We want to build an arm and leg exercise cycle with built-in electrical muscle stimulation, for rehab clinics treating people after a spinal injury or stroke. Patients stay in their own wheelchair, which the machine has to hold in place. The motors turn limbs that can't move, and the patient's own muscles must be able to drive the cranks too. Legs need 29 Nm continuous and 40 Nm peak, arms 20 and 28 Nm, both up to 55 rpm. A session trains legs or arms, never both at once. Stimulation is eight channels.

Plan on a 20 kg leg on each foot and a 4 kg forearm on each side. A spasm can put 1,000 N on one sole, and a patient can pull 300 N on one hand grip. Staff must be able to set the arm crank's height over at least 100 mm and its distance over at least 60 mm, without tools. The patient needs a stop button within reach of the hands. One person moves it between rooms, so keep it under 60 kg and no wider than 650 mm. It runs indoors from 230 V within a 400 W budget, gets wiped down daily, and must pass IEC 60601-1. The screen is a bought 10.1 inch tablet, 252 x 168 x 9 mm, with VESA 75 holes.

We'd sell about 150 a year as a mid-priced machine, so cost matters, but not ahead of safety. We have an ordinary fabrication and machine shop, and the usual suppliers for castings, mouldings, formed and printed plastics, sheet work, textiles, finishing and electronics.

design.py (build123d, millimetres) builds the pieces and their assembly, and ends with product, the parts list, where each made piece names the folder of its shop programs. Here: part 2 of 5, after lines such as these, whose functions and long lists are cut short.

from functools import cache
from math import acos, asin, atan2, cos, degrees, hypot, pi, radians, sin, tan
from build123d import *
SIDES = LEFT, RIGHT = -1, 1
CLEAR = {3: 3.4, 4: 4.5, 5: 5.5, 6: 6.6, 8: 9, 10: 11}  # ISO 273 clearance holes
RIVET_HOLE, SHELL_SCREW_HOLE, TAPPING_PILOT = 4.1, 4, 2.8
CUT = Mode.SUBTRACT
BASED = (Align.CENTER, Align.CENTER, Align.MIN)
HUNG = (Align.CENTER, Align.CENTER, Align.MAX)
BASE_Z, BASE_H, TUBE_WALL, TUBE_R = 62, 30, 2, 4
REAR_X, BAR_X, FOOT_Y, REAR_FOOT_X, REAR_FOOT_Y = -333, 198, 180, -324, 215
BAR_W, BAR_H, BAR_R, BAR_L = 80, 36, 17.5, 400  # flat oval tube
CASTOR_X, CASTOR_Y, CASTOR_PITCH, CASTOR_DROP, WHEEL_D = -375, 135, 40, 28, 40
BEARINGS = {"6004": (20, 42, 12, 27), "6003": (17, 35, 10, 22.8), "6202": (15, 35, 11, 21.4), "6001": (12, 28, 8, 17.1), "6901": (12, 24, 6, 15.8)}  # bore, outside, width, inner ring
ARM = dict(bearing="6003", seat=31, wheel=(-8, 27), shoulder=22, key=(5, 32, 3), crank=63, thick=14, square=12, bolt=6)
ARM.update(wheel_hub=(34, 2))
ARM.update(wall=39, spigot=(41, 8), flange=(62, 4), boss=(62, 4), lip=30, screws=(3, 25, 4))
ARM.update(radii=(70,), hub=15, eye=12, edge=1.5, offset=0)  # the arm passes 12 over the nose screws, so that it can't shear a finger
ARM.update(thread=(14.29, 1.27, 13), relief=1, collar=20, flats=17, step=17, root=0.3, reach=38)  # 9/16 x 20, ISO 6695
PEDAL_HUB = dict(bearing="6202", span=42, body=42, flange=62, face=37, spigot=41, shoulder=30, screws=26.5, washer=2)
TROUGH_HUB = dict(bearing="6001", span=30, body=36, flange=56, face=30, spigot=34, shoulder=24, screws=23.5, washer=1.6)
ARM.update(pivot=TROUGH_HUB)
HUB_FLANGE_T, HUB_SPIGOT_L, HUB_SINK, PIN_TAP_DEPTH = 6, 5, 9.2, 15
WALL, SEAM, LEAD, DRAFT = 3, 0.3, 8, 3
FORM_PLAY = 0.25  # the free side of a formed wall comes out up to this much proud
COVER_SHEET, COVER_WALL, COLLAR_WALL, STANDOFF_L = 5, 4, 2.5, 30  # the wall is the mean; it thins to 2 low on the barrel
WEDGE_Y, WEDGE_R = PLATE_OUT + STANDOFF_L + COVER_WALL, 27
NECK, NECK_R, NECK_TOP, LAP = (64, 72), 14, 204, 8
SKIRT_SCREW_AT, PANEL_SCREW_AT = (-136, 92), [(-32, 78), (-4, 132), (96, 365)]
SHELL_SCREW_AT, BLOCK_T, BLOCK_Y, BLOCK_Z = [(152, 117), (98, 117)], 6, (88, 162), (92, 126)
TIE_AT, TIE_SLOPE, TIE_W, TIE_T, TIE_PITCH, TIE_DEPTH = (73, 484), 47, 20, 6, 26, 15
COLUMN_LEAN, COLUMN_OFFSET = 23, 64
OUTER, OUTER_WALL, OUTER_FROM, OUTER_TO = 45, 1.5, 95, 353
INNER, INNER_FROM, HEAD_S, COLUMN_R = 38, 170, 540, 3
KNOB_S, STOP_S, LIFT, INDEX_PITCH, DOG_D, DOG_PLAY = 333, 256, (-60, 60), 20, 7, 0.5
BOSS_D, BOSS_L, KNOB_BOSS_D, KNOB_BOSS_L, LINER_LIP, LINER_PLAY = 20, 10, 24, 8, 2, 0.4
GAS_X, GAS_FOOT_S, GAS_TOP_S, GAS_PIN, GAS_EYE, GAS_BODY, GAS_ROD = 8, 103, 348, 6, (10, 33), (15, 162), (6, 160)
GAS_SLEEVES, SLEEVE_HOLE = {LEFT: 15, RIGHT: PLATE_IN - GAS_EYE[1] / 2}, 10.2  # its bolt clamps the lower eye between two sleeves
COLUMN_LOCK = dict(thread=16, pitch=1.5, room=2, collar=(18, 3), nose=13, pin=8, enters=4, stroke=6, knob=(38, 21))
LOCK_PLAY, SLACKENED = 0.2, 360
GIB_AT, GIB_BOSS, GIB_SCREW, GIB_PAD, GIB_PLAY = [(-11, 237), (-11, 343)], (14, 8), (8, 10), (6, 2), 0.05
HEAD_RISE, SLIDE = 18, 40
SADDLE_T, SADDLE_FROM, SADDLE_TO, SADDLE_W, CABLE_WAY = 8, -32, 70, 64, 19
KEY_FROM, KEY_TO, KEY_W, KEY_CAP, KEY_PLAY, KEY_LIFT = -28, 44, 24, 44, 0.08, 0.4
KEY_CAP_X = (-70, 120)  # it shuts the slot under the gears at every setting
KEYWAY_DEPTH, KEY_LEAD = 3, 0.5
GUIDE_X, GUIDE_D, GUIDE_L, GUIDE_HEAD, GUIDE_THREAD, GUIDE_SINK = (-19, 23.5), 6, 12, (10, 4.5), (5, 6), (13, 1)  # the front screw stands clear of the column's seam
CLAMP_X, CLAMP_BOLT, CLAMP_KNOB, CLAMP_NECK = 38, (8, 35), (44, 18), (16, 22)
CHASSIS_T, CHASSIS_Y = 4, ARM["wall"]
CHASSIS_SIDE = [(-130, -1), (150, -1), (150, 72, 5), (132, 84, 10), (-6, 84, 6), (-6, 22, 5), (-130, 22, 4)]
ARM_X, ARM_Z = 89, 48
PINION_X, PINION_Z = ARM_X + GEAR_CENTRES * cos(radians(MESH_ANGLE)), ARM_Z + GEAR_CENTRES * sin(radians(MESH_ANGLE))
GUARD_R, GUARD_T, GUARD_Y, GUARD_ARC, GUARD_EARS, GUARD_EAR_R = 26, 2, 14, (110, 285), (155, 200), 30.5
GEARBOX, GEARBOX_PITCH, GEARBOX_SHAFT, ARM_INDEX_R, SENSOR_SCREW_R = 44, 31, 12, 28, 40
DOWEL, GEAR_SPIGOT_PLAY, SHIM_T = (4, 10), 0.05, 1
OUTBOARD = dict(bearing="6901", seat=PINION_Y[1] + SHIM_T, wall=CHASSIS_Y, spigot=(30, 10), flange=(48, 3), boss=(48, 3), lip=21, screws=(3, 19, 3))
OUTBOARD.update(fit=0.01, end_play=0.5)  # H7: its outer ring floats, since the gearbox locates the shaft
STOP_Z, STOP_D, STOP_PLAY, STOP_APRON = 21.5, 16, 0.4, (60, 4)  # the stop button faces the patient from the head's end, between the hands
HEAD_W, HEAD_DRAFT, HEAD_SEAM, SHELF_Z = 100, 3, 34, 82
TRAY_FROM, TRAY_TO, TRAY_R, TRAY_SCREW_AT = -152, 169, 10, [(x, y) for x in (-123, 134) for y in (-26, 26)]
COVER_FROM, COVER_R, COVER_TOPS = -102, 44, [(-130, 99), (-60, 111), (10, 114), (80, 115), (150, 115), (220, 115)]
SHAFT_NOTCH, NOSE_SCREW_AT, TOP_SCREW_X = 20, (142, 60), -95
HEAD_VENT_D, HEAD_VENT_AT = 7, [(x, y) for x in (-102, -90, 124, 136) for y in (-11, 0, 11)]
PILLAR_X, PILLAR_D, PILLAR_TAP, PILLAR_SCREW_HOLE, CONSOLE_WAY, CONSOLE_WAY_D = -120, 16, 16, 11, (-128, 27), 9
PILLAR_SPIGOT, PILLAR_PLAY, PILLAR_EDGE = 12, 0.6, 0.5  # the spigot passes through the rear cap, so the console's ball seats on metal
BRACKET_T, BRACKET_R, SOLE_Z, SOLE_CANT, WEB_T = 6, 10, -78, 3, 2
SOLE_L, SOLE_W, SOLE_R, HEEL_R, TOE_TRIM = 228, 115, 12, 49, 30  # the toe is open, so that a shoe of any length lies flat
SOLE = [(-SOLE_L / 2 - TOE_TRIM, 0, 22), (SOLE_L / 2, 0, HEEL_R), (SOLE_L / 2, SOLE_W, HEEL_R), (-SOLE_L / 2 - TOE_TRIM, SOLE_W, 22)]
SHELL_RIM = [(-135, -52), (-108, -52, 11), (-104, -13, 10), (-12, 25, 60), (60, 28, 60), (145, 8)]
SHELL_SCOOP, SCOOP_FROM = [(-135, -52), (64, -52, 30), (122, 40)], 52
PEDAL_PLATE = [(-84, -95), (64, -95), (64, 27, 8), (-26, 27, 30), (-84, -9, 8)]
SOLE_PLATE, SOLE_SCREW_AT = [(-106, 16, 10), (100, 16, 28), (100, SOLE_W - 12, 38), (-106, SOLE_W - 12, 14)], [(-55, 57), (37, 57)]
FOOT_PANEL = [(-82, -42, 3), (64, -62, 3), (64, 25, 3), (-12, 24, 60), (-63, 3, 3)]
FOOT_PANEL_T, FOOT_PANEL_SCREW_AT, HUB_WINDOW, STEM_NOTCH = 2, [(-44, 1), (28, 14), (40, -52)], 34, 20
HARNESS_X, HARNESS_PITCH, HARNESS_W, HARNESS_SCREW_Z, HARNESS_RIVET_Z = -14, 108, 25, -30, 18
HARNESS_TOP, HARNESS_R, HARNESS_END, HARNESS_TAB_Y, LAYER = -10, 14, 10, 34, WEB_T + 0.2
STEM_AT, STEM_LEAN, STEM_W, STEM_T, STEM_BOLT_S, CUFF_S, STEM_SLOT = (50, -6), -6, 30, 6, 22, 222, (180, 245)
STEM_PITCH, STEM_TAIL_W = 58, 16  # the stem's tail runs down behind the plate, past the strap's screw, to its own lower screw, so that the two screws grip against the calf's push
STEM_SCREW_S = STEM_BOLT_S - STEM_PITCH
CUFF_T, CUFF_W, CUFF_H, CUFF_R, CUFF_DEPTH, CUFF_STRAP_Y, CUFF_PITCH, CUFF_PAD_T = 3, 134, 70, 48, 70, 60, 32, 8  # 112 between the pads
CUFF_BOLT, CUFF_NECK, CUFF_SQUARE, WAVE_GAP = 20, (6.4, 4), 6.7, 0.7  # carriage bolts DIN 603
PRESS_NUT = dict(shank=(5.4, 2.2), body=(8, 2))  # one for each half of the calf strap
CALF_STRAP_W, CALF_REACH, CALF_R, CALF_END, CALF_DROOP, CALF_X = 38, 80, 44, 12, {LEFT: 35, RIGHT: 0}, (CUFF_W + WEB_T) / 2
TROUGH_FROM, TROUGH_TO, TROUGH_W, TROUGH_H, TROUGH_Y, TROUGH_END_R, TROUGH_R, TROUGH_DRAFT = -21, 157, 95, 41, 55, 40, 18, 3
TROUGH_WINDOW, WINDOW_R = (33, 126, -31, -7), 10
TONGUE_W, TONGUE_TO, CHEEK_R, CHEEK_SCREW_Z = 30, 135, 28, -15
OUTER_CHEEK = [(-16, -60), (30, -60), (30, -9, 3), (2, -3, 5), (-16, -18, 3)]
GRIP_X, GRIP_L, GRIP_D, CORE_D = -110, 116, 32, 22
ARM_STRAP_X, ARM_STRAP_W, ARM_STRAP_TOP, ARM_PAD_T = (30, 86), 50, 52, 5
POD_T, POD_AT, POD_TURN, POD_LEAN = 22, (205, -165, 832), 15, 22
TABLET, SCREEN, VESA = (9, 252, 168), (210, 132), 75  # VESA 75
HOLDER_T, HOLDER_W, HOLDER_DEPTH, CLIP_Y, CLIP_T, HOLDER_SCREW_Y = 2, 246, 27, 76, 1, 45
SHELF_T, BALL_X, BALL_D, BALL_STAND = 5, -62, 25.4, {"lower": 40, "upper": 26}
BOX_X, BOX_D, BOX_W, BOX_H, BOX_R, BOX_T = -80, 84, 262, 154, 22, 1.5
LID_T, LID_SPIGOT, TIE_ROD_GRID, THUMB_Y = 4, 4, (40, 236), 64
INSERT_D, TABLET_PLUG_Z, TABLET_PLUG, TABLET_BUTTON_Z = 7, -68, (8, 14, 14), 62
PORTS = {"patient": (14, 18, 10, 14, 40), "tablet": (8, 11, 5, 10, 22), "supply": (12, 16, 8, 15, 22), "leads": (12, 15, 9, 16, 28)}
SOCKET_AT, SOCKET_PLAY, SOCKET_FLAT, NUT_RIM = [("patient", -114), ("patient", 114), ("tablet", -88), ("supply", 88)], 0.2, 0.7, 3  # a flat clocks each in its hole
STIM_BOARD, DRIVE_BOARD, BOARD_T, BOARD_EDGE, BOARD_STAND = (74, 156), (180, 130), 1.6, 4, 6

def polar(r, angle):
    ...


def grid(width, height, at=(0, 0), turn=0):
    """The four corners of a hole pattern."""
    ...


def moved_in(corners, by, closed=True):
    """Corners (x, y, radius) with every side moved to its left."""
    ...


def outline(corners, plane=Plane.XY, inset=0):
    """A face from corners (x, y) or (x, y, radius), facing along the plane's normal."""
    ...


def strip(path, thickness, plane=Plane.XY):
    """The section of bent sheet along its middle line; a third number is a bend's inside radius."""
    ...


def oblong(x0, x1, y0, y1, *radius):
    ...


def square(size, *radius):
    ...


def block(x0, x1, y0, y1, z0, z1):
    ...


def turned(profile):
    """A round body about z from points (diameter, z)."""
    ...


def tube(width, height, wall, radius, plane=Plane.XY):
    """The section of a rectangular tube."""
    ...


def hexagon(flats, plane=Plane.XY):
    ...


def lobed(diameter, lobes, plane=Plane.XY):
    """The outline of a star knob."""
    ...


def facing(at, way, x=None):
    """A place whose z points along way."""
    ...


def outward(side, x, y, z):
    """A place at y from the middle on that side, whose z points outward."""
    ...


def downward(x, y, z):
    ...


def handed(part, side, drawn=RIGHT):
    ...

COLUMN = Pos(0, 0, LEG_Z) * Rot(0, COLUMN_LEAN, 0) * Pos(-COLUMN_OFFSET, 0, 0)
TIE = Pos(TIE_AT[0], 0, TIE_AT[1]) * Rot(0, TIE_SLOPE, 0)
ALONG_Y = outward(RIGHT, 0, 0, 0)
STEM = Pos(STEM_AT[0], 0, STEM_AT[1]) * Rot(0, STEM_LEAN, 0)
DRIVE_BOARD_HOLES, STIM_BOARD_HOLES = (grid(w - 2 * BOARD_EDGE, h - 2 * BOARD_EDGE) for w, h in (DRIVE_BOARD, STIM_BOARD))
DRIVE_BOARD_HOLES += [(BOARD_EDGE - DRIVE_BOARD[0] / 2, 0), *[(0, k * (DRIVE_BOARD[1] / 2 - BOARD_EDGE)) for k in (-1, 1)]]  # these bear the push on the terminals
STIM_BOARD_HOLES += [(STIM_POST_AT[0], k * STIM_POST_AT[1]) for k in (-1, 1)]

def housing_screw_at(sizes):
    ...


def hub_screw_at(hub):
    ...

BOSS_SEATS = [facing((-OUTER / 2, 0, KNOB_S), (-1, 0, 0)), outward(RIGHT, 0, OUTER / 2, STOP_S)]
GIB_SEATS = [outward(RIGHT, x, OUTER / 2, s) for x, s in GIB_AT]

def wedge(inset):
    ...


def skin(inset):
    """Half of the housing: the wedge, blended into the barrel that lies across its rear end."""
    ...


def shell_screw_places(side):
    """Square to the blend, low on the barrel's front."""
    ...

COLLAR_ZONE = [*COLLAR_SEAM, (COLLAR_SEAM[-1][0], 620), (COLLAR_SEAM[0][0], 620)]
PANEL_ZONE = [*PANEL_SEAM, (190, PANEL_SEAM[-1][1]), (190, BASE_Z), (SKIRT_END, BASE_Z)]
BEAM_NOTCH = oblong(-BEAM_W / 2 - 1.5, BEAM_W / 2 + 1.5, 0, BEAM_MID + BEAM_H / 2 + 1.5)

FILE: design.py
@cache
def make_left_panel():
    with BuildPart() as p:
        add(wedge(0) - wedge(COVER_WALL))
        extrude(outline(PANEL_ZONE, Plane.XZ.offset(SEAM / 2), SEAM), 2 * WEDGE_Y, mode=Mode.INTERSECT)
        extrude(outline(BEAM_NOTCH, Plane.YZ), 50, both=True, mode=CUT)
        with Locations(*[outward(LEFT, x, WEDGE_Y, z) for x, z in PANEL_SCREW_AT]):
            Hole(CLEAR[4] / 2, 2 * COVER_WALL)
    return p.part


def make_right_panel():
    return handed(make_left_panel(), RIGHT, LEFT)


@cache
def make_left_collar():
    def body(inset):
        with BuildPart() as neck:
            extrude(COLUMN * outline(oblong(-NECK[0] / 2, NECK[0] / 2, -NECK[1] / 2, NECK[1] / 2, NECK_R), Plane.XY.offset(NECK_TOP - inset), inset), inset - 60)
            fillet(neck.faces().sort_by(Axis.Z)[-1].edges(), 5 - inset)
        return wedge(inset) + neck.part

    seat = TIE * Pos(0, -TIE_PITCH / 2, 0)
    with BuildPart() as lap:  # tongue under the shell
        add(wedge(COVER_WALL + SEAM) - wedge(COVER_WALL + SEAM + 2))
        extrude(outline(COLLAR_ZONE, Plane.XZ, -LAP), 2 * WEDGE_Y, mode=Mode.INTERSECT)
        extrude(outline(COLLAR_ZONE, Plane.XZ, LAP - 2), 2 * WEDGE_Y, mode=CUT)
    with BuildPart() as root:
        add(wedge(COLLAR_WALL - 0.5) - wedge(COVER_WALL + 1))
        extrude(outline(COLLAR_ZONE, Plane.XZ, 1), 2 * WEDGE_Y, mode=Mode.INTERSECT)
        extrude(outline(COLLAR_ZONE, Plane.XZ, LAP - 3), 2 * WEDGE_Y, mode=CUT)
    with BuildPart() as p:
        add(body(0) - body(COLLAR_WALL))
        extrude(outline(COLLAR_ZONE, Plane.XZ, SEAM), 2 * WEDGE_Y, mode=Mode.INTERSECT)
        add([root.part, lap.part])
        extrude(COLUMN * outline(square(OUTER + 1, 3), Plane.XY.offset(OUTER_FROM)), OUTER_TO, mode=CUT)
        with Locations(seat):
            Cylinder(6, TIE_DEPTH - 1.5, align=BASED)
        with Locations(seat * Pos(0, 0, TIE_DEPTH)):
            CounterBoreHole(CLEAR[4] / 2, 4.1, 3, 2 * TIE_DEPTH)
    return p.part


def make_right_collar():
    return handed(make_left_collar(), RIGHT, LEFT)


@cache
def make_left_cover_block():
    """Glued inside the skirt, it takes the shell's two small screws"""
    with BuildPart() as p:
        add(skin(COVER_WALL + 0.1) - skin(COVER_WALL + 0.1).translate((-BLOCK_T, BLOCK_T / 2, -BLOCK_T / 3)))
        add(block(REAR_X, 0, -BLOCK_Y[1], -BLOCK_Y[0], *BLOCK_Z), mode=Mode.INTERSECT)
        with Locations(*shell_screw_places(LEFT)):
            Hole(TAPPING_PILOT / 2, 2.5 * BLOCK_T)
    return p.part


def make_right_cover_block():
    return handed(make_left_cover_block(), RIGHT, LEFT)


# ================================================================ Column and arm head
MITRE = COLUMN_LEAN + HEAD_RISE
INNER_TO = HEAD_S - SADDLE_T / cos(radians(MITRE))
INDEX_HOLE_S = [KNOB_S - lift for lift in range(LIFT[0], LIFT[1] + 1, INDEX_PITCH)]
STOP_SLOT = (STOP_S - LIFT[1] + DOG_PLAY / 2, STOP_S - LIFT[0] - DOG_PLAY / 2)


def make_inner_column():
    with BuildPart() as p:
        extrude(tube(INNER, INNER, TUBE_WALL, COLUMN_R, Plane.XY.offset(INNER_FROM)), HEAD_S + INNER - INNER_FROM)
        split(bisect_by=Plane(Pos(0, 0, INNER_TO) * Rot(0, -MITRE, 0)), keep=Keep.BOTTOM)
        with Locations(*[facing((-INNER / 2, 0, s), (-1, 0, 0)) for s in INDEX_HOLE_S]):
            Hole((COLUMN_LOCK["pin"] + LOCK_PLAY) / 2, 2 * TUBE_WALL)
        with Locations(outward(RIGHT, GAS_X, 0, GAS_TOP_S)):
            Hole(GAS_PIN / 2)
        with BuildSketch(Plane.XZ.offset(-INNER / 2)):  # the stop screw runs here
            with Locations((0, sum(STOP_SLOT) / 2)):
                SlotCenterToCenter(STOP_SLOT[1] - STOP_SLOT[0], DOG_D + DOG_PLAY, 90)
        extrude(amount=2 * TUBE_WALL, mode=CUT)
    return p.part


def make_column_liner():
    """Hangs by its lip in the outer column, where the stop screw then pins it. Its front and left walls fill the gap between the tubes; all play lies on the sides of pull pin and gib screws."""
    to_the_walls = Pos(LINER_PLAY / 2, -LINER_PLAY / 2)
    with BuildPart() as p:
        extrude(to_the_walls * outline(square(OUTER - 2 * OUTER_WALL - LINER_PLAY, 2), Plane.XY.offset(INNER_FROM)), OUTER_TO - INNER_FROM)
        chamfer(p.edges().group_by(Axis.Z)[0], 0.5)
        extrude(outline(square(OUTER, 3), Plane.XY.offset(OUTER_TO)), LINER_LIP)
        extrude(to_the_walls.inverse() * outline(square(INNER + LINER_PLAY, 2.5)), HEAD_S, mode=CUT)
        chamfer(p.faces().sort_by(Axis.Z)[-1].inner_wires()[0].edges(), 1)
        for seats, d in ((BOSS_SEATS[:1], COLUMN_LOCK["nose"] + 1), (BOSS_SEATS[1:], 10.3), (GIB_SEATS, GIB_PAD[0] + 1)):
            with Locations(*seats):
                Hole(d / 2, 5)
    return p.part


KEY_STEM = oblong(KEY_FROM, KEY_TO, (KEY_PLAY - KEY_W) / 2, (KEY_W - KEY_PLAY) / 2, 6)
KEY_HEAD = oblong(*KEY_CAP_X, -KEY_CAP / 2, KEY_CAP / 2, 6)
KEY_SLOT, KEYWAY = (oblong(KEY_FROM - room, KEY_TO + room, -KEY_W / 2, KEY_W / 2, 5.5) for room in (SLIDE, KEY_PLAY))
KEY_BOTTOM, GUIDE_SEAT = KEY_LIFT - KEYWAY_DEPTH, GUIDE_L - KEYWAY_DEPTH - WAVE_GAP
KEY_TOP = GUIDE_SEAT + GUIDE_SINK[1]


def saddle_blank():
    with BuildPart() as p:
        extrude(outline(oblong(SADDLE_FROM, SADDLE_TO, -SADDLE_W / 2, SADDLE_W / 2, 6)), -SADDLE_T)
        for x, d in ((0, CABLE_WAY), (CLAMP_X, CLEAR[CLAMP_BOLT[0]])):
            with Locations((x, 0)):
                Hole(d / 2)
    return p.part


def make_saddle():
    with BuildPart() as p:
        add(saddle_blank())
        extrude(outline(KEYWAY), -KEYWAY_DEPTH, mode=CUT)
        with Locations(*[(x, 0) for x in GUIDE_X]):
            Hole(GUIDE_THREAD[0] / 2)
    return p.part


def make_slide_key():
    """Its cap lies on the chassis, and its stem ends short of the keyway's floor."""
    with BuildPart() as p:
        extrude(outline(KEY_STEM, Plane.XY.offset(KEY_BOTTOM)), CHASSIS_T - KEY_BOTTOM)
        chamfer(p.edges().group_by(Axis.Z)[0], KEY_LEAD)
        extrude(outline(KEY_HEAD, Plane.XY.offset(CHASSIS_T)), KEY_TOP - CHASSIS_T)
        for x, d in ((0, CABLE_WAY), (CLAMP_X, CLAMP_BOLT[0])):
            with Locations((x, 0)):
                Hole(d / 2)
        with Locations(*[(x, 0, KEY_TOP) for x in GUIDE_X]):
            CounterBoreHole(CLEAR[GUIDE_D] / 2, GUIDE_SINK[0] / 2, GUIDE_SINK[1])
    return p.part


DOWEL_AT = [(PINION_X + k * GEARBOX_PITCH / 2, PINION_Z) for k in (-1, 1)]
OUTBOARD_SCREW_AT = [(PINION_X + a, PINION_Z + b) for a, b in housing_screw_at(OUTBOARD)]
GEARBOX_SCREW_AT = grid(GEARBOX_PITCH, GEARBOX_PITCH, (PINION_X, PINION_Z))
CHASSIS_THREADS = [*[(ARM_X + a, ARM_Z + b) for a, b in housing_screw_at(ARM)], NOSE_SCREW_AT]
SENSOR_SCREW_AT = (ARM_X + SENSOR_SCREW_R, ARM_Z - 8)
GUARD_EAR_AT = [polar(GUARD_EAR_R, angle) for angle in GUARD_EARS]
GUARD_SCREW_AT = [(PINION_X + x, PINION_Z + z) for x, z in GUARD_EAR_AT]


def make_head_chassis():
    y, z = CHASSIS_Y - CHASSIS_T / 2, CHASSIS_T / 2
    both = [(ARM_X, ARM_Z, ARM["spigot"][0] + GEAR_SPIGOT_PLAY), *[(*at, 4) for at in CHASSIS_THREADS]]
    left = [*[(*at, CLEAR[4]) for at in GEARBOX_SCREW_AT], *[(*at, DOWEL[0]) for at in DOWEL_AT]]
    right = [(PINION_X, PINION_Z, OUTBOARD["spigot"][0] + GEAR_SPIGOT_PLAY), *[(*at, OUTBOARD["screws"][2]) for at in OUTBOARD_SCREW_AT],
             (*SENSOR_SCREW_AT, CLEAR[3]), *[(*at, SHELL_SCREW_HOLE) for at in GUARD_SCREW_AT]]
    with BuildPart() as p:
        extrude(strip([(-y, 100), (-y, z, CHASSIS_T), (y, z, CHASSIS_T), (y, 100)], CHASSIS_T, Plane.YZ), 200, both=True)
        extrude(outline(CHASSIS_SIDE, Plane.XZ), HEAD_W, both=True, mode=Mode.INTERSECT)
        extrude(outline(KEY_SLOT), CHASSIS_T, mode=CUT)
        for side, holes in ((LEFT, both + left), (RIGHT, both + right)):
            for a, b, d in holes:
                with Locations(outward(side, a, CHASSIS_Y, b)):
                    Hole(d / 2, 2 * CHASSIS_T)
        for points, d in ((TRAY_SCREW_AT, 4), ([(PILLAR_X, 0)], CLEAR[6]), (HEAD_VENT_AT, HEAD_VENT_D)):
            with Locations(*points):
                Hole(d / 2, 2 * CHASSIS_T)
    return p.part


def make_pinion_guard():
    """Keeps the cables off the pinion, and a finger that comes through the slot's rear end"""
    width, (start, end) = CHASSIS_Y - CHASSIS_T - GUARD_Y, GUARD_ARC
    with BuildPart() as p:
        with BuildSketch():
            Circle(GUARD_R + GUARD_T)
            add(outline([(0, 0), *[polar(3 * GUARD_R, angle) for angle in (start, (start + end) / 2, end)]]), mode=Mode.INTERSECT)
            with Locations(*GUARD_EAR_AT):
                Circle(4)
            Circle(GUARD_R, mode=CUT)
        extrude(amount=width)
        with Locations(*GUARD_EAR_AT):
            Hole(TAPPING_PILOT / 2, 12)
    return p.part


PILLAR_L = SHELF_Z - CHASSIS_T
PILLAR_SHOULDER = PILLAR_L - WALL


def make_pillar():
    with BuildPart() as p:
        Cylinder(PILLAR_D / 2, PILLAR_SHOULDER, align=BASED)
        chamfer(p.edges().filter_by(GeomType.CIRCLE), PILLAR_EDGE)
        Cylinder(PILLAR_SPIGOT / 2, PILLAR_L, align=BASED)
        chamfer(p.edges().sort_by(Axis.Z)[-1], PILLAR_EDGE)
        with Locations((0, 0, 0), (0, 0, PILLAR_L)):
            Hole(3, PILLAR_TAP)
    return p.part


TRAY_PLAN = [(TRAY_FROM, -HEAD_W / 2, 22), (TRAY_TO, -HEAD_W / 2, 13), (TRAY_TO, HEAD_W / 2, 13), (TRAY_FROM, HEAD_W / 2, 22)]
TRAY_WINDOW = oblong(SADDLE_FROM - SLIDE - 1, SADDLE_TO + SLIDE + 1, -SADDLE_W / 2 - 1, SADDLE_W / 2 + 1, 6)


def drafted(plan, height, draft, edge, inset):
    """A dish below z = 0 and LEAD above it, whose plan holds at z = 0."""
    with BuildPart() as p:
        extrude(-outline(plan, Plane.XY.offset(LEAD), inset - LEAD * tan(radians(draft))), LEAD + height - inset, taper=draft)
        fillet(p.edges().group_by(Axis.Z)[0], edge - inset)
    return p.part


def tray_body(inset):
    return drafted(TRAY_PLAN, HEAD_SEAM + WALL, HEAD_DRAFT, TRAY_R, inset).translate((0, 0, HEAD_SEAM))


STOP_SEAT = facing((TRAY_TO - (HEAD_SEAM - STOP_Z) * tan(radians(HEAD_DRAFT)), 0, STOP_Z), Vector(1, 0, 0).rotate(Axis.Y, HEAD_DRAFT), (0, 1, 0))


def make_head_tray():
    with BuildPart() as p:
        add(tray_body(0) - tray_body(WALL))
        split(bisect_by=Plane.XY.offset(HEAD_SEAM - SEAM), keep=Keep.BOTTOM)
        extrude(outline(TRAY_WINDOW), -WALL, mode=CUT)
        for points, d in ((TRAY_SCREW_AT, CLEAR[4]), ([(PILLAR_X, 0)], PILLAR_SCREW_HOLE), (HEAD_VENT_AT, HEAD_VENT_D), ([STOP_SEAT], STOP_D + STOP_PLAY)):
            with Locations(*points):
                Hole(d / 2, 2 * WALL)
    return p.part


def cover_y(z):
    return HEAD_W / 2 - (z - HEAD_SEAM) * tan(radians(HEAD_DRAFT))


@cache
def cover_body(inset):
    """The head's arch, which sinks toward the rear."""
    foot = HEAD_SEAM - LEAD - inset
    with BuildPart() as p:
        loft([outline([(-cover_y(foot), foot), (cover_y(foot), foot), (cover_y(top), top, COVER_R), (-cover_y(top), top, COVER_R)], Plane.YZ.offset(x), inset) for x, top in COVER_TOPS])
    return p.part


NOSE = Plane(Pos(TRAY_TO - 1, 0, HEAD_SEAM) * Rot(0, 90 + HEAD_RISE, 0))  # upright when the head is mounted


def top_screw_place():
    at, way = max(cover_body(0).find_intersection_points(Axis((TOP_SCREW_X, 0, 0), (0, 0, 1))), key=lambda hit: hit[0].Z)
    return facing(at, way)


def make_head_cover():
    with BuildPart() as p:
        add(cover_body(0) - cover_body(WALL))
        add(block(COVER_FROM, 300, -HEAD_W, HEAD_W, HEAD_SEAM, 200), mode=Mode.INTERSECT)
        split(bisect_by=NOSE, keep=Keep.BOTTOM)
        with BuildSketch(Plane.XZ):
            with Locations((ARM_X, ARM_Z - SHAFT_NOTCH)):
                SlotCenterToCenter(2 * SHAFT_NOTCH, SHAFT_NOTCH, 90)
        extrude(amount=HEAD_W, both=True, mode=CUT)
        for places, d in (([outward(s, NOSE_SCREW_AT[0], HEAD_W / 2, NOSE_SCREW_AT[1]) for s in SIDES], CLEAR[4]), ([top_screw_place()], SHELL_SCREW_HOLE)):
            with Locations(*places):
                Hole(d / 2, 2 * WALL)
    return p.part


def between(body, plane, start, end):
    return body.split(plane.offset(start), Keep.TOP).split(plane.offset(end), Keep.BOTTOM)


def make_nose_cap():
    (x, z), (wide, thick), rise = NOSE_SCREW_AT, STOP_APRON, HEAD_SEAM - STOP_Z
    with BuildPart() as apron:  # behind the tray's wall it takes a blow on the stop button, and its flat clocks it
        add(between(STOP_SEAT * block(-wide / 2, wide / 2, rise + 1, rise + 7, -WALL - thick, 20), NOSE, -60, 1))
        add(STOP_SEAT * block(-wide / 2, wide / 2, -STOP_D / 2 - 3, rise + 7, -WALL - thick, -WALL))
        extrude(STOP_SEAT * flatted(STOP_D + STOP_PLAY), 2 * (WALL + thick), both=True, mode=CUT)
    with BuildPart() as ears:
        add(between(cover_body(WALL + 0.1), NOSE, -60, 1))
        add([block(x - 8, 300, *sorted((s * CHASSIS_Y, s * HEAD_W)), z - 8, z + 8) for s in SIDES], mode=Mode.INTERSECT)
    with BuildPart() as p:
        add(between(cover_body(0), NOSE, SEAM, 3.5))
        add(between(cover_body(WALL + SEAM) - cover_body(WALL + SEAM + 2), NOSE, -7, 1))
        add(ears.part)
        split(bisect_by=Plane.XY.offset(HEAD_SEAM))
        add(apron.part)
        with Locations(outward(RIGHT, x, 0, z)):
            Hole(CLEAR[4] / 2)
    return p.part


def make_rear_cap():
    def horseshoe(inset):
        with BuildPart() as h:
            extrude(outline(TRAY_PLAN, Plane.XY.offset(HEAD_SEAM), inset), SHELF_Z - HEAD_SEAM - inset, taper=HEAD_DRAFT)
            fillet(h.edges().group_by(Axis.Z)[-1], 7 - inset)
        return h.part

    end = COVER_FROM - SEAM
    with BuildPart() as p:
        add(horseshoe(0))
        split(bisect_by=Plane.YZ.offset(end), keep=Keep.BOTTOM)
        add(between(cover_body(0.2), Plane.YZ, end - 2.5, end).split(Plane.XY.offset(SHELF_Z - 12)))
        add(horseshoe(WALL), mode=CUT)
        add(between(cover_body(WALL + 0.1) - cover_body(WALL + 7), Plane.YZ, end - 1, TOP_SCREW_X + 6).split(Plane.XY.offset(SHELF_Z + 6)))  # tongue under the cover
        with Locations(top_screw_place()):
            Hole(TAPPING_PILOT / 2, 12)
        for at, d in (((PILLAR_X, 0), PILLAR_SPIGOT + PILLAR_PLAY), (CONSOLE_WAY, CONSOLE_WAY_D)):
            with Locations((*at, SHELF_Z)):
                Hole(d / 2, 2 * WALL)
    return p.part


# ================================================================ Pedals; the right one is drawn
SOLE_PLACE = Pos(0, BRACKET_T, SOLE_Z) * Rot(-SOLE_CANT, 0, 0)  # canted by the shell's draft, so that its inner wall stands upright
FORM_H = 112
OUTER_WALL_PLACE = SOLE_PLACE * Pos(0, SOLE_W, 0) * Rot(-SOLE_CANT, 0, 0)
HARNESS_AT = [HARNESS_X + k * HARNESS_PITCH / 2 for k in (-1, 1)]


def foot_body(inset):
    plan = moved_in(SOLE, -FORM_H * tan(radians(SOLE_CANT)))
    return drafted(plan, FORM_H, SOLE_CANT, SOLE_R, inset).transform_shape(Plane(SOLE_PLACE * Pos(0, 0, FORM_H)).reverse_transform)


def above(line):
    return [*line, (line[-1][0], 80), (line[0][0], 80)]


def mirrored(place, side):
    """A screw's place in the right hand's axes, for either side."""
    at, way = place.position, place.z_axis.direction
    return facing((at.X, side * at.Y, at.Z), (way.X, side * way.Y, way.Z))


def hub_screws(hub):
    return [outward(RIGHT, x, BRACKET_T, z) for x, z in hub_screw_at(hub)]


PANEL_FACE, SOLE_MID = BRACKET_T + WALL + FOOT_PANEL_T, BRACKET_T + SOLE_W / 2
SOLE_SCREWS = [SOLE_PLACE * Pos(x, y, WALL) for x, y in SOLE_SCREW_AT]
WALL_SCREW_AT = [*FOOT_PANEL_SCREW_AT, *[(x, HARNESS_SCREW_Z) for x in HARNESS_AT]]
HARNESS_SCREWS = [outward(RIGHT, x, PANEL_FACE + WEB_T, HARNESS_SCREW_Z) for x in HARNESS_AT]
HARNESS_RIVETS = [OUTER_WALL_PLACE * outward(RIGHT, x, WEB_T, HARNESS_RIVET_Z) for x in HARNESS_AT]
STEM_SCREW_AT, STEM_BOLT_AT = [(p.X, p.Z) for p in ((STEM * Pos(0, 0, s)).position for s in (STEM_SCREW_S, STEM_BOLT_S))]


def stem_notch():
    """Room for the head and washer of the stem's upper screw, which bear on the steel."""
    with BuildSketch() as s:
        with Locations((STEM_BOLT_AT[0], STEM_BOLT_AT[1] + STEM_NOTCH / 2)):
            SlotCenterToCenter(STEM_NOTCH, STEM_NOTCH, 90)
    return s.face()


@cache
def make_right_foot_shell():
    with BuildPart() as p:
        add(foot_body(FORM_PLAY) - foot_body(WALL))
        split(bisect_by=Plane.YZ.offset(-SOLE_L / 2))
        extrude(outline(above(SHELL_RIM), Plane.XZ), 200, both=True, mode=CUT)
        extrude(outline(above(SHELL_SCOOP), Plane.XZ.offset(-SCOOP_FROM)), -100, mode=CUT)
        extrude(Plane.XZ * stem_notch(), PANEL_FACE, both=True, mode=CUT)
        for places, d in (([outward(RIGHT, 0, BRACKET_T, 0)], HUB_WINDOW), (SOLE_SCREWS + [outward(RIGHT, x, BRACKET_T, z) for x, z in WALL_SCREW_AT], CLEAR[4]), (HARNESS_RIVETS, RIVET_HOLE),
                          ([outward(RIGHT, STEM_SCREW_AT[0], BRACKET_T, STEM_SCREW_AT[1])], CLEAR[5])):  # the last clears the stem's lower screw
            with Locations(*places):
                Hole(d / 2, 2 * WALL)
    return p.part


@cache
def make_foot_panel():
    """Lines the shell's inner wall; flat, with its y up."""
    with BuildPart() as p:
        with BuildSketch():
            add(outline(FOOT_PANEL))
            add(stem_notch(), mode=CUT)
            Circle(HUB_WINDOW / 2, mode=CUT)
            with Locations(*WALL_SCREW_AT):
                Circle(CLEAR[4] / 2, mode=CUT)
        extrude(amount=FOOT_PANEL_T)
    return p.part


def make_left_foot_shell():
    return handed(make_right_foot_shell(), LEFT)


def across(place, *points):
    """Points (y, z) of a canted place, in the pedal's axes."""
    return [((place * Pos(0, y, z)).position.Y, (place * Pos(0, y, z)).position.Z) for y, z in points]

@cache
def make_right_pedal_plate():
    middle = SOLE_PLACE * Pos(0, 0, FORM_PLAY - BRACKET_T / 2)
    tip = across(middle, (SOLE_SCREW_AT[0][1], 0))[0]
    corner = BRACKET_T / 2, tip[1] + (tip[0] - BRACKET_T / 2) * tan(radians(SOLE_CANT))
    with BuildPart() as p:
        extrude(strip([(BRACKET_T / 2, 50), (*corner, BRACKET_R), tip], BRACKET_T, Plane.YZ), 100, both=True)
        extrude(outline(PEDAL_PLATE, Plane.XZ), 200, both=True, mode=Mode.INTERSECT)
        extrude(outline(SOLE_PLATE, Plane(middle)), BRACKET_T / 2, both=True)
        for points, d in (([(0, 0)], PEDAL_HUB["spigot"] + 0.2), ([STEM_SCREW_AT], 5), ([STEM_BOLT_AT], CLEAR[5]), (WALL_SCREW_AT, 4)):
            with Locations(*[outward(RIGHT, x, 0, z) for x, z in points]):
                Hole(d / 2, 2 * BRACKET_T)
        with Locations(*hub_screws(PEDAL_HUB)):
            CounterSinkHole(CLEAR[4] / 2, HUB_SINK / 2, 2 * BRACKET_T, 90)
        with Locations(*SOLE_SCREWS):
            Hole(2, 2.5 * BRACKET_T)
    return p.part


def make_left_pedal_plate():
    return handed(make_right_pedal_plate(), LEFT)


def over_instep(layer, lap, foot):
    """A strap's middle line (y, z, radius) from the inner wall to the outer: so many layers up, so many layers off the outer wall, and ending at that height on it."""
    y, z, end = PANEL_FACE + WEB_T / 2, HARNESS_TOP + WEB_T / 2 + layer * LAYER, across(OUTER_WALL_PLACE, (WEB_T / 2 + lap * LAYER, foot))[0]
    return [(y, HARNESS_SCREW_Z - HARNESS_END), (y, z, HARNESS_R), (end[0] + (z - end[1]) * tan(radians(2 * SOLE_CANT)), z, HARNESS_R + lap * LAYER), end]


@cache
def strap_course(way):
    """The room that a straight strap takes as it slants from its screw to its rivet, toward the heel (1) or the toe (-1)."""
    with BuildLine(Plane.YZ) as middle:
        FilletPolyline(*[point[:2] for point in over_instep(1.5, 0.5, HARNESS_RIVET_Z - HARNESS_END)], radius=HARNESS_R + LAYER)
    line = middle.wire()
    slope, sections = way * HARNESS_PITCH / (line.length - 2 * HARNESS_END), []
    for t in (k / 24 for k in range(25)):
        at, half = line @ t + (slope * (t - 0.5) * line.length, 0, 0), HARNESS_W / 2 * hypot(1, slope)
        sections.append(outline(oblong(-half, half, -3 * LAYER, 3 * LAYER), Plane(at, (1, 0, 0), line % t)))
    with BuildPart() as p:
        loft(sections)
    return p.part


def strap_half(path, way):
    with BuildPart() as p:
        extrude(strip(path, WEB_T, Plane.YZ), HARNESS_PITCH, both=True)
        add(strap_course(way), mode=Mode.INTERSECT)
        with Locations(*[Pos(-HARNESS_X, 0, 0) * place for place in HARNESS_SCREWS + HARNESS_RIVETS]):
            Hole(2.1, 2 * WEB_T)
    return p.part


def foot_strap(layer, way):
    """The loop half, screwed to the inner wall."""
    path = over_instep(layer, 1, HARNESS_RIVET_Z + HARNESS_END)
    return strap_half([(path[0][0], path[0][1] + 1), *path[1:]], way)


def foot_tab(layer, way):
    """The hook half, riveted to the outer wall. The two overlap by 140, of which an instep 95 high leaves 75."""
    _, (_, z, _), *rest = over_instep(layer, 0, HARNESS_RIVET_Z - HARNESS_END + 1)
    return strap_half([(HARNESS_TAB_Y, z), *rest], way)


@cache
def make_lower_foot_tab():
    return foot_tab(0, 1)


@cache
def make_lower_foot_strap():
    return foot_strap(1, 1)


@cache
def make_upper_foot_tab():
    return foot_tab(2, -1)


@cache
def make_upper_foot_strap():
    return foot_strap(3, -1)


@cache
def make_calf_stem():
    flank = [(STEM_TAIL_W / 2, STEM_SCREW_S - STEM_TAIL_W / 2, 6), (STEM_TAIL_W / 2, STEM_SCREW_S / 2, 8), (STEM_W / 2, 0, 8), (STEM_W / 2, STEM_SLOT[1] + 10, 8)]
    with BuildPart() as p:
        with BuildSketch():
            add(outline([*flank, *[(-x, s, r) for x, s, r in flank[::-1]]]))
            with Locations((0, STEM_SCREW_S)):
                Circle(CLEAR[5] / 2, mode=CUT)
            with Locations((0, STEM_BOLT_S)):
                Circle(2.5, mode=CUT)
            with Locations((0, sum(STEM_SLOT) / 2)):  # sets the cuff's height
                SlotCenterToCenter(STEM_SLOT[1] - STEM_SLOT[0], CLEAR[6], 90, mode=CUT)
        extrude(amount=STEM_T)
    return p.part


def cuff_section(under, thickness):
    x, y, r = CUFF_W / 2 - under - thickness / 2, under + thickness / 2, CUFF_R + CUFF_T - under - thickness
    return strip([(-x, CUFF_DEPTH), (-x, y, r), (x, y, r), (x, CUFF_DEPTH)], thickness)


CUFF_STRAP_SEATS = [facing((k * (CUFF_W / 2 + WEB_T), CUFF_STRAP_Y, 0), (k, 0, 0)) for k in (-1, 1)]
CUFF_SCREWS = [outward(LEFT, 0, STEM_T, k * CUFF_PITCH / 2) for k in (1, -1)]


@cache
def make_calf_cuff():
    with BuildPart() as p:
        extrude(cuff_section(0, CUFF_T), CUFF_H / 2, both=True)
        fillet(p.edges().filter_by(Axis.X).group_by(Axis.Y)[-1], 12)
        with Locations(*CUFF_SCREWS):  # the bolts' square necks can't turn
            Box(CUFF_SQUARE, CUFF_SQUARE, 4 * STEM_T, mode=CUT)
        with Locations(*CUFF_STRAP_SEATS):
            Hole(PRESS_NUT["shank"][0] / 2, 2 * STEM_T)
    return p.part


@cache
def make_cuff_pad():
    with BuildPart() as p:
        extrude(cuff_section(CUFF_T, CUFF_PAD_T), CUFF_H / 2 + 2, both=True)
    return p.part


def calf_half(path):
    """About the middle between the screws."""
    with BuildPart() as p:
        extrude(strip(path, WEB_T), CALF_STRAP_W / 2, both=True)
        with Locations(facing((path[0][0], 0, 0), (1, 0, 0))):
            Hole(2.1, WEB_T)
    return p.part


@cache
def make_calf_strap():
    """The loop half, which laps over the tab by 140."""
    return calf_half([(CALF_X, -CALF_END), (CALF_X, CALF_REACH + LAYER, CALF_R), (-CALF_X - LAYER, CALF_REACH + LAYER, CALF_R + LAYER), (-CALF_X - LAYER, CALF_END)])


@cache
def make_calf_tab():
    """The hook half."""
    return calf_half([(-CALF_X, -CALF_END), (-CALF_X, CALF_REACH, CALF_R), (CALF_X - CALF_R - WEB_T, CALF_REACH)])


# ================================================================ Forearm troughs
TROUGH_PLAN = [(TROUGH_FROM - 30, -TROUGH_W / 2, 22), (TROUGH_TO, -TROUGH_W / 2, TROUGH_END_R), (TROUGH_TO, TROUGH_W / 2, TROUGH_END_R), (TROUGH_FROM - 30, TROUGH_W / 2, 22)]
CHEEK_PLACE = Pos(0, TROUGH_Y + TROUGH_W / 2, 0) * Rot(-TROUGH_DRAFT, 0, 0)
CHEEK_RIVET = CHEEK_PLACE * outward(RIGHT, 0, BRACKET_T, CHEEK_SCREW_Z)


def trough_body(inset):
    return drafted(TROUGH_PLAN, TROUGH_H, TROUGH_DRAFT, TROUGH_R, inset)


@cache
def make_trough():
    rivet = Pos(0, -TROUGH_Y, 0) * CHEEK_RIVET
    with BuildPart() as p:
        add(trough_body(0) - trough_body(WALL))
        add(block(TROUGH_FROM, 200, -TROUGH_W, TROUGH_W, -100, 0), mode=Mode.INTERSECT)
        extrude(outline(oblong(*TROUGH_WINDOW, WINDOW_R), Plane.XZ), TROUGH_W, both=True, mode=CUT)
        for places, d in (([(x, 0, -TROUGH_H) for x in ARM_STRAP_X], CLEAR[4]), ([mirrored(rivet, s) for s in SIDES], RIVET_HOLE)):
            with Locations(*places):
                Hole(d / 2, 3 * WALL)
    return p.part


@cache
def make_right_trough_bracket():
    z = -TROUGH_H - BRACKET_T / 2
    corner, tip = across(CHEEK_PLACE, (BRACKET_T / 2, z), (BRACKET_T / 2, 0))
    with BuildPart() as inner:
        extrude(strip([(BRACKET_T / 2, 50), (BRACKET_T / 2, z, BRACKET_R), (TROUGH_Y, z)], BRACKET_T, Plane.YZ), CHEEK_R, both=True)
        extrude(outline([(-CHEEK_R, -60), (CHEEK_R, -60), (CHEEK_R, CHEEK_R, CHEEK_R - 1), (-CHEEK_R, CHEEK_R, CHEEK_R - 1)], Plane.XZ), 100, both=True, mode=Mode.INTERSECT)
    with BuildPart() as outer:
        extrude(strip([(TROUGH_Y, z), (corner[0], z, BRACKET_R), tip], BRACKET_T, Plane.YZ), 50, both=True)
        extrude(CHEEK_PLACE * outline(OUTER_CHEEK, Plane.XZ), 100, both=True, mode=Mode.INTERSECT)
    with BuildPart() as p:
        add([inner.part, outer.part])
        extrude(outline(oblong(GRIP_X - TONGUE_W / 2, TONGUE_TO, TROUGH_Y - TONGUE_W / 2, TROUGH_Y + TONGUE_W / 2, 12), Plane.XY.offset(z)), BRACKET_T / 2, both=True)
        for places, d in (([outward(RIGHT, 0, 0, 0)], TROUGH_HUB["spigot"] + 0.2), ([CHEEK_RIVET], RIVET_HOLE),
                          ([(x, TROUGH_Y, z) for x in ARM_STRAP_X], 4), ([(GRIP_X, TROUGH_Y, z)], CLEAR[8])):
            with Locations(*places):
                Hole(d / 2, 2 * BRACKET_T)
        with Locations(*hub_screws(TROUGH_HUB)):
            CounterSinkHole(CLEAR[4] / 2, HUB_SINK / 2, 2 * BRACKET_T, 90)
    return p.part


def make_left_trough_bracket():
    return handed(make_right_trough_bracket(), LEFT)


@cache
def make_arm_strap():
    """Hook-and-loop webbing, closed on top."""
    y, z, top = TROUGH_W / 2 - WALL - WEB_T - 0.5, WALL + WEB_T / 2 - TROUGH_H, ARM_STRAP_TOP - WEB_T / 2
    path = [(10, top - WEB_T - 0.2), (-y, top - WEB_T - 0.2, 20), (-y, z, 15), (y, z, 15), (y, top, 22), (-10, top)]
    with BuildPart() as p:
        extrude(strip(path, WEB_T, Plane.YZ), ARM_STRAP_W / 2, both=True)
        with Locations((0, 0, z)):
            Hole(2.1, WEB_T)
    return p.part


@cache
def make_arm_pad():
    with BuildPart() as p:
        extrude(outline(oblong(TROUGH_FROM + 3, TROUGH_TO - 25, -25, 25, 12)), ARM_PAD_T)
        with Locations(*[(x, 0) for x in ARM_STRAP_X]):
            Hole(5)
    return p.part


CORE_L, CORE_TAP = GRIP_L - 4, 22


@cache
def make_grip_core():
    with BuildPart() as p:
        Cylinder(CORE_D / 2, CORE_L, align=BASED)
        chamfer(p.edges().filter_by(GeomType.CIRCLE), 1)
        Hole(4, CORE_TAP)
    return p.part


POD_PLAN = [(-15, -34, 14), (15, -34, 14), (40, 10, 24), (16, 32, 20), (-16, 32, 20), (-40, 10, 24)]
POD_WALL, POD_FLOOR, POD_LID_T, POD_REBATE, POD_THREAD, POD_THREAD_L, POD_BOSS, POD_PLAY = 6.5, 2.5, 3, 2, 12, 8, 17, 0.4
POD_OUTLETS = [facing((x, 33, 0), (0, 1, 0), (1, 0, 0)) for x in (-11, 11)]
POD_INLETS = [facing((0, -34, 0), (0, -1, 0), (1, 0, 0)), downward(0, -6, -POD_T / 2)]
POD_NUTS = [place * downward(0, 0, -wall) for place, wall in zip(POD_OUTLETS + POD_INLETS, (POD_WALL + 1, POD_WALL + 1, 4, POD_FLOOR))]  # in pockets
POD_SCREW_AT = [(-21, 6), (21, 6)]  # from behind


def make_pod():
    """Each of the stimulator's two cables comes in by a gland and ends in a socket for a set of eight leads. The nuts are captive, and glands and sockets are screwed into them from outside."""
    with BuildPart() as p:
        extrude(outline(POD_PLAN), POD_T / 2, both=True)
        fillet(p.edges().group_by(Axis.Z)[0] + p.edges().group_by(Axis.Z)[-1], 4)
        with Locations(*POD_OUTLETS, POD_INLETS[0]):
            Cylinder(POD_BOSS / 2, POD_WALL, align=HUNG)
        extrude(outline(POD_PLAN, Plane.XY.offset(POD_FLOOR - POD_T / 2), POD_WALL), POD_T, mode=CUT)
        extrude(outline(POD_PLAN, Plane.XY.offset(POD_T / 2 - POD_REBATE), POD_WALL - POD_REBATE), POD_REBATE, mode=CUT)
        extrude([place * hexagon(POD_THREAD + NUT_RIM + POD_PLAY) for place in POD_NUTS], 2 * POD_WALL, mode=CUT)
        with Locations(*POD_OUTLETS, *POD_INLETS):
            Hole((POD_THREAD + POD_PLAY) / 2, 2 * POD_WALL)
        with Locations(*POD_SCREW_AT):
            Hole(SHELL_SCREW_HOLE / 2)
    return p.part


def make_pod_lid():
    drop = POD_T - POD_REBATE - POD_FLOOR
    with BuildPart() as p:
        extrude(outline(POD_PLAN, inset=POD_WALL - POD_REBATE + 0.2), POD_LID_T)
        fillet(p.edges().group_by(Axis.Z)[-1], 0.9)
        with Locations(*POD_SCREW_AT):
            Cylinder(4, drop, align=HUNG)
        with Locations(*[(*at, -drop) for at in POD_SCREW_AT]):
            Hole(TAPPING_PILOT / 2, 10)
    return p.part


# ================================================================ Console
HOLDER_SCREW_X = -TABLET[0] - 19


def make_tablet_holder():
    x, back, y, z = -TABLET[0] - HOLDER_T / 2, -TABLET[0] - HOLDER_DEPTH, (HOLDER_W - HOLDER_T) / 2, (TABLET[2] - HOLDER_T) / 2
    with BuildPart() as p:
        extrude(strip([(back, -y), (x, -y, HOLDER_T), (x, y, HOLDER_T), (back, y)], HOLDER_T), z - HOLDER_T - 2, both=True)
        extrude(strip([(back, -z), (x, -z, HOLDER_T), (x, z, HOLDER_T), (back, z)], HOLDER_T, Plane.XZ), y - HOLDER_T - 2, both=True)
        for places, d in (([facing((x, *at), (1, 0, 0)) for at in grid(VESA, VESA)], CLEAR[4]), ([(HOLDER_SCREW_X, s * HOLDER_SCREW_Y, -z) for s in SIDES], CLEAR[4]), ([(HOLDER_SCREW_X, s * CLIP_Y, z) for s in SIDES], CLEAR[3])):
            with Locations(*places):
                Hole(d / 2, HOLDER_T)
    return p.part


@cache
def make_tablet_clip():
    with BuildPart() as p:
        extrude(strip([(HOLDER_SCREW_X - 6, CLIP_T / 2), (CLIP_T / 2, CLIP_T / 2, CLIP_T), (CLIP_T / 2, -6)], CLIP_T, Plane.XZ), 10, both=True)
        with Locations((HOLDER_SCREW_X, 0)):
            Hole(CLEAR[3] / 2)
    return p.part


def make_console_shelf():
    y, back = TABLET[1] / 2, BOX_X - 30
    with BuildPart() as p:
        extrude(outline([(3, -y, 3), (3, y, 3), (-14, y, 3), (-36, 76, 10), (back, 76, 10), (back, -76, 10), (-36, -76, 10), (-14, -y, 3)]), -SHELF_T)
        for points, d in (([(BALL_X, 0)], CLEAR[6]), ([(HOLDER_SCREW_X, s * HOLDER_SCREW_Y) for s in SIDES], CLEAR[4]), ([(BOX_X, s * THUMB_Y) for s in SIDES], CLEAR[5])):
            with Locations(*points):
                Hole(d / 2)
    return p.part


BOX_PLAN = oblong(-BOX_D / 2, BOX_D / 2, -BOX_W / 2, BOX_W / 2, BOX_R)
LID_H, LID_REBATE = LID_T + LID_SPIGOT, BOX_T + 0.2


def make_stimulator_sleeve():
    x, y, r = (BOX_D - BOX_T) / 2, (BOX_W - BOX_T) / 2, BOX_R - BOX_T
    with BuildPart() as p:
        extrude(strip([(x, 0.2), (x, y, r), (-x, y, r), (-x, -y, r), (x, -y, r), (x, -0.2)], BOX_T), BOX_H - 2 * LID_T)
    return p.part


def lid():
    with BuildPart() as p:
        extrude(outline(BOX_PLAN), LID_T)
        extrude(outline(BOX_PLAN, Plane.XY.offset(LID_T), LID_REBATE), LID_SPIGOT)
        with GridLocations(*TIE_ROD_GRID, 2, 2):
            Hole(CLEAR[4] / 2)
    return p.part


def make_stimulator_lid():
    return lid()


SCREW_POCKET = (BALL_X - BOX_X, 0, 13)


def flatted(d):
    """A socket's section, or its hole's."""
    with BuildSketch() as s:
        Circle(d / 2)
        with Locations((d / 2 - SOCKET_FLAT, 0)):
            Rectangle(d, d, align=(Align.MIN, Align.CENTER), mode=CUT)
    return s.face()


def socket_holes():
    return [Pos(0, y) * flatted(PORTS[kind][0] + SOCKET_PLAY) for kind, y in SOCKET_AT]


def make_stimulator_base():
    with BuildPart() as p:
        add(lid())
        extrude(socket_holes(), LID_H, both=True, mode=CUT)
        for points, d in (([(0, s * THUMB_Y) for s in SIDES], INSERT_D), (STIM_BOARD_HOLES, 3), ([SCREW_POCKET[:2]], SCREW_POCKET[2])):
            with Locations(*points):
                Hole(d / 2)
    return p.part


def bare_board(size, holes):
    with BuildPart() as p:
        Box(*size, BOARD_T, align=BASED)
        with Locations(*holes):
            Hole(1.6)
    return p.part


def make_drive_board():
    return bare_board(DRIVE_BOARD, DRIVE_BOARD_HOLES)


def make_stimulator_board():
    return bare_board(STIM_BOARD, STIM_BOARD_HOLES)


# ================================================================ Standard parts
HEADS = {"ISO4762": {3: (5.5, 3), 4: (7, 4), 5: (8.5, 5), 6: (10, 6), 8: (13, 8)}, "ISO7380": {3: (5.7, 1.65), 4: (7.6, 2.2), 5: (9.5, 2.75), 6: (10.5, 3.3), 8: (14, 4.4)},
         "TAPPING": {3.5: (6.6, 2.9), 4.2: (8, 3.5)}, "RIVET": {4: (7, 2.4)}}
HEXAGONS = {8: (13, 5.3), 10: (16, 6.4)}
NUTS = {"ISO4035 M10": (16, 5), "ISO4035 M8x1": (13, 4), "ISO10511 M3": (5.5, 4), "ISO10511 M4": (7, 5), "ISO7040 M6": (10, 7)}
WASHERS = {"ISO7089 M4": (4.3, 9, 0.8), "ISO7089 M6": (6.4, 12, 1.6), "ISO7089 M8": (8.4, 16, 1.6), "ISO7089 M10": (10.5, 20, 2), "NYLON M4": (4.3, 9, 0.8), "DIN137 M6": (6.4, 12, 0.5)}


@cache
def standard(name):
    """Screws with their shank toward -z; nuts, washers, dowels and magnets standing on z = 0."""
    kind, size = name.split()
    d, length = [float(n) for n in (size.lstrip("M") + "x0").split("x")[:2]]
    shank = [(0, -length), (0.8 * d, -length), (d, 0.1 * d - length)]
    with BuildPart() as p:
        if name in NUTS:
            extrude(hexagon(NUTS[name][0]), NUTS[name][1])
            Hole(d / 2)
        elif name in WASHERS:
            Cylinder(WASHERS[name][1] / 2, WASHERS[name][2], align=BASED)
            Hole(WASHERS[name][0] / 2)
        elif kind == "MAGNET":
            Cylinder(d / 2, length, align=BASED)
        elif kind == "ISO2338":
            Cylinder(d / 2, length, align=BASED)
            chamfer(p.edges().filter_by(GeomType.CIRCLE), 0.1 * d)
        elif kind == "ISO4017":
            add(turned([*shank, (d, 0), (0, 0)]))
            extrude(hexagon(HEXAGONS[d][0]), HEXAGONS[d][1])
        elif kind in ("ISO10642", "ISO4026"):
            add(turned([*shank, *([(d, -0.62 * d), (2.24 * d, 0)] if kind == "ISO10642" else [(d, 0)]), (0, 0)]))
            extrude(hexagon(d / 2), -0.45 * d, mode=CUT)
        else:
            head, high = HEADS[kind][d]
            crown = [(head, 0.9 * high), (0.9 * head, high)] if kind == "ISO4762" else [(head, 0.2 * high), (0.85 * head, 0.55 * high), (0.5 * head, high)]
            if kind == "TAPPING":
                shank = [(0, -length), (0.2 * d, -length), (d, 0.8 * d - length)]
            if kind == "RIVET":
                shank = [(0, -length - high), *[(w, -length - z) for w, z in crown[::-1]], (head, -length), (d, -length)]
            add(turned([*shank, (d, 0), (head, 0), *crown, (0, high)]))
            if kind != "RIVET":
                extrude(hexagon(0.75 * d if kind == "ISO4762" else 0.6 * d, Plane.XY.offset(high)), -0.55 * high, mode=CUT)
    return p.part


@cache
def bearing_ring(number, outer, edge=0):
    bore, outside, width, split_d = BEARINGS[number]
    with BuildPart() as p:
        Cylinder((outside if outer else split_d) / 2, width, align=BASED)
        Hole((split_d + 0.6 if outer else bore) / 2)
        if edge:
            chamfer(p.edges().filter_by(GeomType.CIRCLE).group_by(SortBy.RADIUS)[0], edge)
    return p.part


@cache
def standoff(d, length, stud):
    """Hexagon spacer, tapped at its top; with a stud below, or tapped there too."""
    with BuildPart() as p:
        extrude(hexagon({3: 5.5, 4: 7, 6: 10}[d]), length)
        with Locations((0, 0, length), *[(0, 0, 0)] * (not stud)):
            Hole(d / 2, min(2.5 * d, length - 1))
        if stud:
            Cylinder(d / 2, stud, align=HUNG)
    return p.part


def parallel_key(sizes):
    width, length, _ = sizes["key"]
    with BuildPart() as p:
        with BuildSketch(Plane.YZ):
            SlotOverall(length, width, 90)
        extrude(amount=width)
    return p.part


@cache
def crank_bolt(d, head, high):
    with BuildPart() as p:
        add(turned([(0, -2.5 * d), (d, -2.5 * d), (d, 0), (head, 0), (head, high, 3), (0, high)]))
        extrude(hexagon(0.75 * d, Plane.XY.offset(high)), -0.7 * high, mode=CUT)
    return p.part


@cache
def star_knob(size, high, d, stud):
    """Its stud points to -z from the knob's foot; without one it is tapped."""
    with BuildPart() as p:
        extrude(lobed(size, 7, Plane.XY.offset(0.3 * high)), 0.7 * high)
        fillet(p.edges().group_by(Axis.Z)[-1], size * 0.08)
        Cylinder(size * 0.26, 0.3 * high, align=BASED)
        if stud:
            Cylinder(d / 2, stud, align=HUNG)
        else:
            Hole(d / 2, 2 * d)
    return p.part


LOCK_REACH, LOCK_TOP = KNOB_BOSS_L + (OUTER - INNER) / 2, COLUMN_LOCK["room"] + COLUMN_LOCK["collar"][1]


def make_column_plunger():
    """Screwed tight on the inner tube, about the top of its boss; the spring inside, and the flats by which the knob turns it, are not drawn."""
    thread, nose, room, (collar, _) = (COLUMN_LOCK[size] for size in ("thread", "nose", "room", "collar"))
    with BuildPart() as p:
        add(turned([(0, -LOCK_REACH), (nose, -LOCK_REACH), (nose, -KNOB_BOSS_L), (thread, -KNOB_BOSS_L), (thread, room), (collar, room), (collar, LOCK_TOP), (0, LOCK_TOP)]))
        Hole(COLUMN_LOCK["pin"] / 2 + 0.05)
    return p.part


def make_column_knob():
    with BuildPart() as p:
        add(star_knob(*COLUMN_LOCK["knob"], COLUMN_LOCK["pin"], LOCK_TOP + LOCK_REACH + COLUMN_LOCK["enters"]).translate((0, 0, LOCK_TOP)))
        chamfer(p.edges().group_by(Axis.Z)[0], 1)
    return p.part


@cache
def make_gib_screw():
    """From the face of its pad."""
    (d, long), (pad, thick) = GIB_SCREW, GIB_PAD
    with BuildPart() as p:
        add(turned([(0, 0), (pad, 0), (pad, thick), (d, thick), (d, thick + long), (0, thick + long)]))
        extrude(hexagon(d / 2, Plane.XY.offset(thick + long)), -d / 2, mode=CUT)
    return p.part


@cache
def make_guide_screw():
    """Its shoulder, f9, stands on z = 0."""
    (head, high), (d, long), shoulder = GUIDE_HEAD, GUIDE_THREAD, GUIDE_D - 0.03
    with BuildPart() as p:
        add(turned([(0, -long), (d, -long), (d, 0), (shoulder, 0), (shoulder, GUIDE_L), (head, GUIDE_L), (head, GUIDE_L + high), (0, GUIDE_L + high)]))
        extrude(hexagon(3, Plane.XY.offset(GUIDE_L + high)), -2.5, mode=CUT)
    return p.part


def make_slide_knob():
    neck, long = CLAMP_NECK
    with BuildPart() as p:
        add(star_knob(*CLAMP_KNOB, neck, long).translate((0, 0, long)))
        Hole(CLAMP_BOLT[0] / 2, long)
    return p.part


def gas_spring_end(d, length, bore=0):
    """From its eye at the origin along z."""
    with BuildPart() as p:
        Cylinder(GAS_ROD[0] / 2, GAS_EYE[0], align=BASED)
        with Locations((0, 0, GAS_EYE[0])):
            Cylinder(d / 2, length - GAS_EYE[0], align=BASED)
        if bore:
            with Locations((0, 0, length)):
                Hole(bore / 2, length - GAS_EYE[0] - 4)
        with Locations(ALONG_Y):
            Cylinder(GAS_EYE[0] / 2, GAS_EYE[1])
            Hole(GAS_PIN / 2 + 0.05)
    return p.part


def gas_sleeve(side):
    with BuildPart() as p:
        Cylinder(GAS_EYE[0] / 2, GAS_SLEEVES[side], align=BASED)
        Hole(GAS_PIN / 2 + 0.2)
    return p.part


def make_spring_pin():
    with BuildPart() as p:
        Cylinder(GAS_PIN / 2, INNER)
        chamfer(p.edges().filter_by(GeomType.CIRCLE), 0.4)
        Hole(GAS_PIN / 2 - 1.2)
    return p.part


@cache
def make_cuff_screw():
    with BuildPart() as p:
        add(turned([(0, -CUFF_BOLT), (5, -CUFF_BOLT), (6, 0.5 - CUFF_BOLT), (6, 0), (16, 0), (16, 0.6), (12, 2.4), (6, 3.4), (0, 3.4)]))
        Box(CUFF_NECK[0], *CUFF_NECK, align=HUNG)
    return p.part


STOP_REACH = (OUTER - INNER) / 2 + BOSS_L


def make_stop_screw():
    with BuildPart() as p:
        add(turned([(0, -STOP_REACH - 2.5), (DOG_D, -STOP_REACH - 2.5), (DOG_D, 0.5 - STOP_REACH), (10, 0.5 - STOP_REACH), (10, 0), (0, 0)]))
        extrude(hexagon(5), -4, mode=CUT)
    return p.part


FOOT_PAD_H, FOOT_TOP = 20, 80


@cache
def make_foot_pad():
    with BuildPart() as p:
        add(turned([(0, 0), (40, 0), (40, 15, 12), (14, FOOT_PAD_H), (0, FOOT_PAD_H)]))
    return p.part


@cache
def make_foot_stud():
    with BuildPart() as p:
        Cylinder(5, FOOT_TOP - FOOT_PAD_H, align=BASED)
        extrude(hexagon(12), 5)
    return p.part


@cache
def make_bar_plug():
    with BuildPart() as p:
        section = oblong(-BAR_W / 2, BAR_W / 2, -BAR_H / 2, BAR_H / 2, BAR_R)
        extrude(outline(section, inset=-0.5), 7)
        fillet(p.edges().group_by(Axis.Z)[-1], 4)
        extrude(outline(section, inset=TUBE_WALL), -9)
        extrude(outline(section, inset=2 * TUBE_WALL), -9, mode=CUT)
    return p.part


@cache
def make_castor_fork():
    with BuildPart() as p:
        Box(28, CASTOR_PITCH + 12, 2, align=HUNG)
        with GridLocations(1, CASTOR_PITCH, 1, 2):
            Hole(CLEAR[4] / 2)
        for s in SIDES:
            extrude(outline([(-14, -1), (14, -1), (7, -CASTOR_DROP - 7, 5), (-7, -CASTOR_DROP - 7, 5)], Plane.XZ.offset(s * 10)), 1, both=True)
        with Locations(outward(RIGHT, 0, 0, -CASTOR_DROP)):
            Cylinder(3, 26)
    return p.part


@cache
def make_castor_wheel():
    with BuildPart() as p:
        add(turned([(6.1, -8.9), (WHEEL_D, -8.9, 4), (WHEEL_D, 8.9, 4), (6.1, 8.9)]))
    return p.part


# ---- Wheelchair retractor, about its bolt
DRUM, DRUM_Y, DRUM_AT, TAB_TOP = [(22, 6, 3), (88, 6, 3), (88, 54, 24), (42, 54, 20)], 37, (63, 30), 16
HOOK_X, HOOK_Z, HOOK_R, HOOK_D = 104, -72, 20, 9
